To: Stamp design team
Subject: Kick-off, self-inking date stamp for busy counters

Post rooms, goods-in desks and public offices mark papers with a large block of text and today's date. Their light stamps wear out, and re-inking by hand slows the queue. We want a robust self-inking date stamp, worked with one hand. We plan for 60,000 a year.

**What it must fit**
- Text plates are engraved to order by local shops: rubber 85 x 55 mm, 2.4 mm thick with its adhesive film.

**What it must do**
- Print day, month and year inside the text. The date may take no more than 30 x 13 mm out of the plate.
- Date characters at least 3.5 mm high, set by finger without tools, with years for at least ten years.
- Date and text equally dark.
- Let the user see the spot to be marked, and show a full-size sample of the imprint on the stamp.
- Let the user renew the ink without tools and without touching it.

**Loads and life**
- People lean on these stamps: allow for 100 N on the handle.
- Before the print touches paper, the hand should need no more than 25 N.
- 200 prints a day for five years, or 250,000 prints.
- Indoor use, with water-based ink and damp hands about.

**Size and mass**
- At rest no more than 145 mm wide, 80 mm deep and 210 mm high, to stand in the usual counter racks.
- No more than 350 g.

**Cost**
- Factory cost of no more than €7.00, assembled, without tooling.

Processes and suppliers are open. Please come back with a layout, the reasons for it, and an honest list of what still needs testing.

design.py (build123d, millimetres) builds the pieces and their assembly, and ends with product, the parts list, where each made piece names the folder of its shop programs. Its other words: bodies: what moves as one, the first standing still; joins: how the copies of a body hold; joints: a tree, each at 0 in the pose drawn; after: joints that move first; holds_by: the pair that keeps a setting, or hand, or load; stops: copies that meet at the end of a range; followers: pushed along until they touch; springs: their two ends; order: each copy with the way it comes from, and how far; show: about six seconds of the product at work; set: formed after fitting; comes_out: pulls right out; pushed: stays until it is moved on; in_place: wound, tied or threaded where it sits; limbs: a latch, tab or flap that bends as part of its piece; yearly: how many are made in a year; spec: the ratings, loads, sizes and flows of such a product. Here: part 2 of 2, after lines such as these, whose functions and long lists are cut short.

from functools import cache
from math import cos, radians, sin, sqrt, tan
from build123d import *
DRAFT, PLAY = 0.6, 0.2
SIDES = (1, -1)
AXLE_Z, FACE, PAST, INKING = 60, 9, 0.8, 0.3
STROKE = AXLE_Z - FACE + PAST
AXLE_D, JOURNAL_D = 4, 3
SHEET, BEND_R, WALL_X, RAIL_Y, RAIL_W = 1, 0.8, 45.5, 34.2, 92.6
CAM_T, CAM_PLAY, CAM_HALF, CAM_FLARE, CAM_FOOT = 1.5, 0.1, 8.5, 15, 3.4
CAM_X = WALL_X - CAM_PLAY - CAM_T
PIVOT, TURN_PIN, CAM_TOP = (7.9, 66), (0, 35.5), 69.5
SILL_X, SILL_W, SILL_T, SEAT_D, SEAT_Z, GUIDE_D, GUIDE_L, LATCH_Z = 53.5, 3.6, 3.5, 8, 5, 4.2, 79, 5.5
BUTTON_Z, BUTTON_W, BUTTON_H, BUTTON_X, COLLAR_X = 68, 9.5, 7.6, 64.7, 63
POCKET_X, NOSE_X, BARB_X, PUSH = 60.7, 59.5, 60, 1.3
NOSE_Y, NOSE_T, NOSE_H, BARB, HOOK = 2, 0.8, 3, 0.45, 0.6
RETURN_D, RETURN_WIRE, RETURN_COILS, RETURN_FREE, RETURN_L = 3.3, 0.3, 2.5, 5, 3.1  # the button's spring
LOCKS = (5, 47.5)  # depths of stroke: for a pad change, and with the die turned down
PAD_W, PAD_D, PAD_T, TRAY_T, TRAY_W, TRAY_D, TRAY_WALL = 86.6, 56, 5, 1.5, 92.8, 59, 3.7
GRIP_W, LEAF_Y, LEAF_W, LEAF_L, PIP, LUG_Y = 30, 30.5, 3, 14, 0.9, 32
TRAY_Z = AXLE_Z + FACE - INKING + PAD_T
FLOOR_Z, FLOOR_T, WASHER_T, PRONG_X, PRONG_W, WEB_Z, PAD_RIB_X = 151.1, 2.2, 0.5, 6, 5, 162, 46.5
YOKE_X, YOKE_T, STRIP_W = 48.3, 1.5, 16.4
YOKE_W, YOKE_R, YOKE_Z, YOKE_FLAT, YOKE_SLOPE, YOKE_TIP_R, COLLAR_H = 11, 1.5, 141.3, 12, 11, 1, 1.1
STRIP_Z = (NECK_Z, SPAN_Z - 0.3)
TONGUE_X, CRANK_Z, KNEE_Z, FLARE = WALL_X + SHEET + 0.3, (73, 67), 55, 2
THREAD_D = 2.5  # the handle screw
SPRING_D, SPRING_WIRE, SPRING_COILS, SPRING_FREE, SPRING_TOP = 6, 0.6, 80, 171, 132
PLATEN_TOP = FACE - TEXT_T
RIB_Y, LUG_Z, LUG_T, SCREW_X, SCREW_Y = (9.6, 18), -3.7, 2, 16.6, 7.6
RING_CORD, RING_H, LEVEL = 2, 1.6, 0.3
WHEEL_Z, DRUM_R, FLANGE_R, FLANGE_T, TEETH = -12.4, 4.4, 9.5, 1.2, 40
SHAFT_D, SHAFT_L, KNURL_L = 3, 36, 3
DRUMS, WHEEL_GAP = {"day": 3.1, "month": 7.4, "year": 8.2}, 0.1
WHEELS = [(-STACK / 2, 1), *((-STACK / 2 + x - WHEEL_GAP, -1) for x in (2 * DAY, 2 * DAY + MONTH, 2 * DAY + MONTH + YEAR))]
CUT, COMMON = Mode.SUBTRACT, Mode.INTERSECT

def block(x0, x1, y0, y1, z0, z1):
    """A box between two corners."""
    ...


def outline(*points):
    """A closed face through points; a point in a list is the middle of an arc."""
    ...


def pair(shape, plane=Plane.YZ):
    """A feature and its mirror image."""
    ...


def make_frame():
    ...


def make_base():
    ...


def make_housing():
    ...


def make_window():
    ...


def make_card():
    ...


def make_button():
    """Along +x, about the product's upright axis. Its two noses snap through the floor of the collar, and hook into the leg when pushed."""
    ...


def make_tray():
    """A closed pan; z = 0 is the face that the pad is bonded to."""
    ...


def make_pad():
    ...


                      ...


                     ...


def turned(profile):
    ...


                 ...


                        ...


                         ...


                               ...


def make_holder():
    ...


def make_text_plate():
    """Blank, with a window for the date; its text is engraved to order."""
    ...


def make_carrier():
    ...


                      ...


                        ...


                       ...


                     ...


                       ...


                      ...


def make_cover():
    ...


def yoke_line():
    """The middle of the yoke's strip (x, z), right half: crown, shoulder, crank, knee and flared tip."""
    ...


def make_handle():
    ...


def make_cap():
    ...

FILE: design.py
def make_yoke():
    right = yoke_line()
    with BuildPart() as yoke:
        with BuildSketch(Plane.XZ):
            with BuildLine():
                FilletPolyline(*right[::-1], *((-x, z) for x, z in right), radius=YOKE_R + YOKE_T / 2)
            trace(line_width=YOKE_T)
        extrude(amount=YOKE_W / 2, both=True)
        fillet(yoke.edges().filter_by(lambda e: e.center().Z < KNEE_Z - FLARE + 0.1 and e.length < 2), YOKE_TIP_R)
        add(pair(block(YOKE_X, YOKE_X + YOKE_T, -STRIP_W / 2, STRIP_W / 2, *STRIP_Z)))  # the handle's legs lie on these, and keep the yoke on the axle
        with Locations((0, 0, YOKE_Z)):  # drawn collar, tapped M2.5
            Cylinder((THREAD_D + YOKE_T) / 2, COLLAR_H, align=(Align.CENTER, Align.CENTER, Align.MAX))
            Cylinder(THREAD_D / 2, 10, mode=CUT)
        with BuildSketch(Plane.YZ), Locations((0, AXLE_Z)):
            Circle((JOURNAL_D + 0.1) / 2)
        extrude(amount=60, both=True, mode=CUT)
    return yoke.part


def coil(d, wire, length):
    with BuildPart() as spring:
        with BuildSketch():
            Circle(d / 2)
            Circle(d / 2 - wire, mode=CUT)
        extrude(amount=length)
    return spring.part

def make_spring(): return coil(SPRING_D, SPRING_WIRE, SPRING_TOP - SEAT_Z)
def make_button_spring(): return coil(RETURN_D, RETURN_WIRE, RETURN_L)


def screw(d, length, head_d, head_h, tip):
    """A pan head screw with a cross recess; the shank points down from z = 0."""
    with BuildPart() as part:
        with BuildSketch(Plane.XZ):
            add(outline((0, -length), (tip[0] / 2, -length), (d / 2, tip[1] - length), (d / 2, 0), (head_d / 2, 0),
                        (head_d / 2, head_h / 2), (head_d * 0.3, head_h), (0, head_h)))
        revolve()
        with BuildSketch(Plane.XY.offset(head_h)):
            Rectangle(d, d / 4)
            Rectangle(d / 4, d)
        extrude(amount=-head_h * 0.6, mode=CUT)
    return part.part


def make_handle_screw(): return screw(THREAD_D, 12, 5, 2.1, (1.9, 0.3))  # ISO 7045 M2.5 x 12
def make_holding_screw(): return screw(2.2, 9.5, 4.2, 1.8, (0.4, 1.8))  # tapping screw 2.2 x 9.5
def make_washer(): return turned([(1.35, 0), (3, 0), (3, WASHER_T), (1.35, WASHER_T)])  # DIN 137 M2.5, keeps the handle screw tight
def make_ring(): return Torus((2.2 + RING_CORD) / 2, RING_CORD / 2)  # O-ring 2.2 x 2


if __name__ == "__main__":
    die = Location((0, 0, AXLE_Z))
    wheel_at = [Location((x, 0, AXLE_Z + WHEEL_Z), (0, 90 * way, 0)) for x, way in WHEELS]
    band_at = [Plane((x + way * (FLANGE_T + PLAY / 2), 0, AXLE_Z), (0, way, 0), (way, 0, 0)).location for x, way in WHEELS]
    pin_at = [Location((s * x, *at), (0, 90 * s * way, 0)) for s in SIDES for x, at, way in ((CAM_X + CAM_T, PIVOT, 1), (CAM_X, TURN_PIN, -1))]
    button, spring, holding_screw, day_wheel, day_band = make_button(), make_spring(), make_holding_screw(), make_day_wheel(), make_day_band()
    assembly = Compound(children=[
        Location() * make_frame(),  # Frame-1
        Location() * make_base(),  # Base-1
        Location() * make_housing(),  # Housing-1
        Location() * make_card(),  # Index card-1
        Location() * make_window(),  # Index window-1
        *[Location((0, 0, BUTTON_Z), (0, 0, 90 - 90 * s)) * button for s in SIDES],  # Lock button
        *[Location((s * POCKET_X, 0, BUTTON_Z), (0, 90 * s, 0)) * make_button_spring() for s in SIDES],  # Button spring
        Location((0, 0, TRAY_Z)) * make_tray(),  # Pad tray-1
        Location((0, 0, TRAY_Z - PAD_T)) * make_pad(),  # Ink pad-1
        Plane.YZ.offset(CAM_X).location * make_right_cam(),  # Right cam-1
        Plane.YZ.offset(-CAM_X - CAM_T).location * make_left_cam(),  # Left cam-1
        *[place * make_cam_pin() for place in pin_at],  # Cam pin
        Location((0, 0, AXLE_Z), (0, 90, 0)) * make_axle(),  # Axle-1
        die * make_holder(),  # Die holder-1
        Location((0, 0, AXLE_Z + PLATEN_TOP)) * make_text_plate(),  # Text plate-1
        die * make_carrier(),  # Band carrier-1
        *[Location((s * SCREW_X, s * SCREW_Y, AXLE_Z + LUG_Z - LUG_T), (180, 0, 0)) * holding_screw for s in SIDES],  # Holding screw
        *[Location((s * SCREW_X, s * SCREW_Y, AXLE_Z + LUG_Z + RING_H / 2)) * make_ring() for s in SIDES],  # Levelling ring
        Location((-SHAFT_L / 2, 0, AXLE_Z + WHEEL_Z), (0, 90, 0)) * make_wheel_shaft(),  # Wheel shaft-1
        *[place * day_wheel for place in wheel_at[:2]],  # Day wheel
        wheel_at[2] * make_month_wheel(),  # Month wheel-1
        wheel_at[3] * make_year_wheel(),  # Year wheel-1
        *[place * day_band for place in band_at[:2]],  # Day band
        band_at[2] * make_month_band(),  # Month band-1
        band_at[3] * make_year_band(),  # Year band-1
        die * make_cover(),  # Band cover-1
        Location() * make_yoke(),  # Yoke-1
        *[Location((s * SILL_X, 0, GUIDE_L), (180, 0, 0)) * make_spring_guide() for s in SIDES],  # Spring guide
        *[Location((s * SILL_X, 0, SEAT_Z)) * spring for s in SIDES],  # Spring
        Location() * make_handle(),  # Handle-1
        Location((0, 0, FLOOR_Z)) * make_washer(),  # Wave washer-1
        Location((0, 0, FLOOR_Z + WASHER_T)) * make_handle_screw(),  # Handle screw-1
        Location() * make_cap(),  # Cap-1
    ])

BLACK, RED, ACETAL = "black plastic", "#e0202e plastic", "acetal (POM)"
WHEEL_COPIES = ["Day wheel-1", "Day wheel-2", "Month wheel-1", "Year wheel-1"]
BAND_COPIES = [name.replace("wheel", "band") for name in WHEEL_COPIES]
WHEEL_JOINTS = ["day tens", "day units", "month", "year"]
CAMS = {"right": ["Right cam-1", "Cam pin-1", "Cam pin-2"], "left": ["Left cam-1", "Cam pin-3", "Cam pin-4"]}  # plate, pivot, turning pin
X, Y, Z = [1, 0, 0], [0, 1, 0], [0, 0, 1]

product = {
    "name": "Self-inking date stamp 85 x 55",
    "yearly": 60000,
    "pieces": {
        "Frame": {"folder": "frame", "material": "steel DC01", "finish": "nickel"},
        "Base": {"folder": "base", "material": "ABS", "finish": BLACK},
        "Housing": {"folder": "housing", "material": "ABS", "finish": BLACK},
        "Index card": {"folder": "card", "material": "card", "finish": "#d8d6d2 paper"},
        "Index window": {"folder": "window", "material": "PC", "finish": "clear"},
        "Lock button": {"folder": "button", "material": ACETAL, "finish": RED},
        "Button spring": {"folder": "button_spring", "material": "spring steel", "finish": "steel"},
        "Pad tray": {"folder": "tray", "material": "ABS", "finish": BLACK},
        "Ink pad": {"folder": "pad", "material": "felt", "finish": "black felt"},
        "Right cam": {"folder": "right_cam", "material": "steel DC01", "finish": "nickel"},
        "Left cam": {"folder": "left_cam", "material": "steel DC01", "finish": "nickel"},
        "Cam pin": {"folder": "cam_pin", "material": "cold-heading steel C10C", "finish": "nickel", "set": True},
        "Axle": {"folder": "axle", "material": "bolt steel 23MnB4", "finish": "nickel"},
        "Die holder": {"folder": "holder", "material": "ABS", "finish": BLACK},
        "Text plate": {"folder": "text_plate", "material": "rubber NR", "finish": "dark grey rubber"},
        "Band carrier": {"folder": "carrier", "material": ACETAL, "finish": BLACK},
        "Holding screw": {"bought": "TAPPING 2.2x9.5"},
        "Levelling ring": {"bought": "ORING 2.2x2"},
        "Wheel shaft": {"folder": "wheel_shaft", "material": "cold-heading steel C10C", "finish": "nickel"},
        **{f"{kind.title()} wheel": {"folder": f"{kind}_wheel", "material": ACETAL, "finish": BLACK} for kind in DRUMS},
        **{f"{kind.title()} band": {"folder": f"{kind}_band", "material": "rubber NBR", "finish": "dark grey rubber"} for kind in DRUMS},
        "Band cover": {"folder": "cover", "material": "ABS", "finish": BLACK},
        "Yoke": {"folder": "yoke", "material": "steel DC01", "finish": "nickel"},
        "Spring guide": {"folder": "spring_guide", "material": "cold-heading steel C10C", "finish": "nickel"},
        "Spring": {"folder": "spring", "material": "spring steel", "finish": "steel"},
        "Handle": {"folder": "handle", "material": "ABS", "finish": "#d6d4d0 plastic"},
        "Wave washer": {"bought": "DIN137 M2.5"},
        "Handle screw": {"bought": "ISO7045 M2.5x12"},
        "Cap": {"folder": "cap", "material": "ABS", "finish": RED},
    },
    "bodies": {
        "frame": ["Frame-1", "Base-1", "Spring guide-1", "Spring guide-2", "Housing-1", "Index card-1", "Index window-1"],
        "handle": ["Handle-1", "Cap-1", "Handle screw-1", "Wave washer-1", "Yoke-1", "Axle-1"],
        "die": ["Die holder-1", "Text plate-1", "Band carrier-1", "Holding screw-1", "Holding screw-2", "Levelling ring-1", "Levelling ring-2",
                "Wheel shaft-1", "Band cover-1", *BAND_COPIES],
        **{f"{side} cam": copies for side, copies in CAMS.items()},
        "right button": ["Lock button-1"], "left button": ["Lock button-2"],
        "tray": ["Pad tray-1", "Ink pad-1"],
        **{f"{name} wheel": [copy] for name, copy in zip(WHEEL_JOINTS, WHEEL_COPIES)},
    },
    "joins": [
        *([pin, plate, "stake"] for plate, *pins in CAMS.values() for pin in pins),
        ["Spring guide-1", "Base-1", "press"], ["Spring guide-2", "Base-1", "press"],  # knurled
        ["Base-1", "Frame-1", "snap"], ["Housing-1", "Base-1", "snap"], ["Index window-1", "Housing-1", "snap"],
        ["Lock button-1", "Housing-1", "snap"], ["Lock button-2", "Housing-1", "snap"],
        ["Ink pad-1", "Pad tray-1", "glue"],
        ["Text plate-1", "Die holder-1", "glue"],  # adhesive film
        ["Wheel shaft-1", "Band carrier-1", "press"],  # knurled
        ["Band cover-1", "Wheel shaft-1", "snap"], ["Cap-1", "Handle-1", "snap"],  # both ramped, to come off again
        ["Yoke-1", "Axle-1", "snap"],  # its flared legs ride over the axle's ends and close on the journals
    ],
    "joints": [
        {"name": "press", "type": "slide", "on": "frame", "moves": "handle", "at": [0, 0, AXLE_Z], "axis": [0, 0, -1], "range": [0, STROKE]},
        {"name": "turn", "type": "hinge", "on": "handle", "moves": "die", "at": [0, 0, AXLE_Z], "axis": X, "range": [0, 180]},
        *({"name": f"{side} rock", "type": "hinge", "on": "frame", "moves": f"{side} cam", "at": [s * WALL_X, *PIVOT], "axis": X, "range": [0, 15]}
          for side, s in zip(CAMS, SIDES)),
        # The buttons go in at either depth of LOCKS; only the first is named
        *({"name": f"{side} lock", "type": "slide", "on": "frame", "moves": f"{side} button", "at": [s * COLLAR_X, 0, BUTTON_Z], "axis": [-s, 0, 0],
           "range": [0, PUSH], "after": {"press": LOCKS[0] + 1.5 * HOOK}} for side, s in zip(CAMS, SIDES)),
        {"name": "pad change", "type": "slide", "on": "frame", "moves": "tray", "at": [0, 0, TRAY_Z], "axis": Y, "range": [0, 65], "comes_out": True,
         "after": {"press": LOCKS[0]}},
        *({"name": name, "type": "hinge", "on": "die", "moves": f"{name} wheel", "at": [x, 0, AXLE_Z + WHEEL_Z], "axis": X, "holds_by": [belt, copy]}
          for name, copy, belt, (x, _) in zip(WHEEL_JOINTS, WHEEL_COPIES, BAND_COPIES, WHEELS)),
    ],
    "stops": [{"joint": "press", "at": 0, "between": ["Text plate-1", "Ink pad-1"]}, {"joint": "press", "at": STROKE, "between": ["Axle-1", "Frame-1"]}],
    "followers": [*({"joint": f"{side} rock", "between": [copies[0], "Axle-1"], "pushed": True} for side, copies in CAMS.items()),
                  {"joint": "turn", "between": ["Die holder-1", CAMS["right"][2]], "pushed": True},  # the left pin runs alike
                  *({"joint": f"{side} detent", "between": [f"{side} detent", "Housing-1"], "toward": -1} for side in CAMS)],
    "limbs": [{"name": f"{side} detent", "of": "Pad tray-1", "box": [[x, LEAF_Y - 0.5, -0.1], [x + LEAF_L + 0.5, LEAF_Y + LEAF_W + 0.5, 3]],
               "at": [s * GRIP_W / 2, LEAF_Y + LEAF_W / 2, TRAY_Z + TRAY_T / 2], "axis": [0, s, 0], "range": [0, 4.5]}
              for side, s, x in zip(CAMS, SIDES, (GRIP_W / 2, -GRIP_W / 2 - LEAF_L - 0.5))],
    "springs": [*({"copy": f"Spring-{k + 1}", "from": ["frame", [s * SILL_X, 0, SEAT_Z]], "to": ["handle", [s * SILL_X, 0, SPRING_TOP]]} for k, s in enumerate(SIDES)),
                *({"copy": f"Button spring-{k + 1}", "from": ["frame", [s * POCKET_X, 0, BUTTON_Z]], "to": [f"{side} button", [s * (POCKET_X + RETURN_L), 0, BUTTON_Z]]}
                  for k, (side, s) in enumerate(zip(CAMS, SIDES)))],

    "order": [
        {"group": "date unit", "steps": [
            {"put": ["Band carrier-1"]},
            # Each band is first slipped over a post onto the bridge, and its wheel then hooked into it
            *({"put": [copy], "from": [0, 0, -1], "travel": 25} for copy in WHEEL_COPIES),
            *({"put": [copy], "in_place": "threaded"} for copy in BAND_COPIES),
            {"put": ["Wheel shaft-1"], "from": X, "travel": 40},
            {"put": ["Band cover-1"], "from": [0, 0, -1], "travel": 30}]},
        {"group": "die", "steps": [
            {"put": ["Die holder-1"]},
            {"put": ["Levelling ring-1", "Levelling ring-2"], "from": [0, 0, -1], "travel": 30},
            {"put": ["@date unit"], "from": [0, 0, -1], "travel": 40},
            {"put": ["Holding screw-1", "Holding screw-2"], "from": [0, 0, -1], "travel": 30},
            {"put": ["Text plate-1"], "from": Z, "travel": 10}]},
        {"group": "cartridge", "steps": [{"put": ["Pad tray-1"]}, {"put": ["Ink pad-1"], "from": [0, 0, -1], "travel": 10}]},
        *({"group": f"{side} rocker", "steps": [{"put": [plate]}, {"put": [pivot], "from": [s, 0, 0], "travel": 10}, {"put": [pin], "from": [-s, 0, 0], "travel": 10}]}
          for (side, (plate, pivot, pin)), s in zip(CAMS.items(), SIDES)),
        {"put": ["Frame-1"]},
        *({"put": [f"@{side} rocker"], "path": [[-10 * s, 0, 0], [0, 0, 80]]} for side, s in zip(CAMS, SIDES)),
        {"put": ["@die"], "from": Z, "travel": 50},
        {"put": ["Axle-1"], "from": X, "travel": 115},
        {"put": ["Base-1"], "from": Z, "travel": 80},
        {"put": ["Housing-1"], "from": Z, "travel": 80},
        {"put": ["Yoke-1"], "from": Z, "travel": 40},  # the die is held up from below, and the legs have the whole column to spread in
        {"put": ["Spring guide-1", "Spring guide-2"], "from": [0, 0, -1], "travel": 85},
        {"put": ["Spring-1", "Spring-2"], "from": Z, "travel": 145},
        {"put": ["Handle-1"], "from": Z, "travel": 95},
        {"put": ["Wave washer-1"], "from": Z, "travel": 40},
        {"put": ["Handle screw-1"], "from": Z, "travel": 50},
        {"put": ["Cap-1"], "from": Z, "travel": 45},
        *({"put": [f"{piece}-{k + 1}"], "from": [s, 0, 0], "travel": 10} for k, s in enumerate(SIDES) for piece in ("Button spring", "Lock button")),
        {"put": ["@cartridge"], "from": Y, "travel": 70},  # with the handle locked a little way down
        {"put": ["Index card-1"], "path": [[0, 0, 10], [0, -70, 0]]},
        {"put": ["Index window-1"], "path": [[0, 0, 25], [0, -70, 0]]},
    ],
    "spec": {"size": [129, 71, 189], "grams": 300, "work": [{"drive": "press", "by": "hand", "out": "turn", "travel": 180}], "loads": [{"joint": "press", "newtons": 100}]},
    "show": [{"move": {"press": depth}, "seconds": seconds, "steady": True}
             for depth, seconds in ((13, 0.5), (38, 3.4), (STROKE - PAST, 0.5), (38, 0.5), (13, 3.4), (0, 0.5))],
}
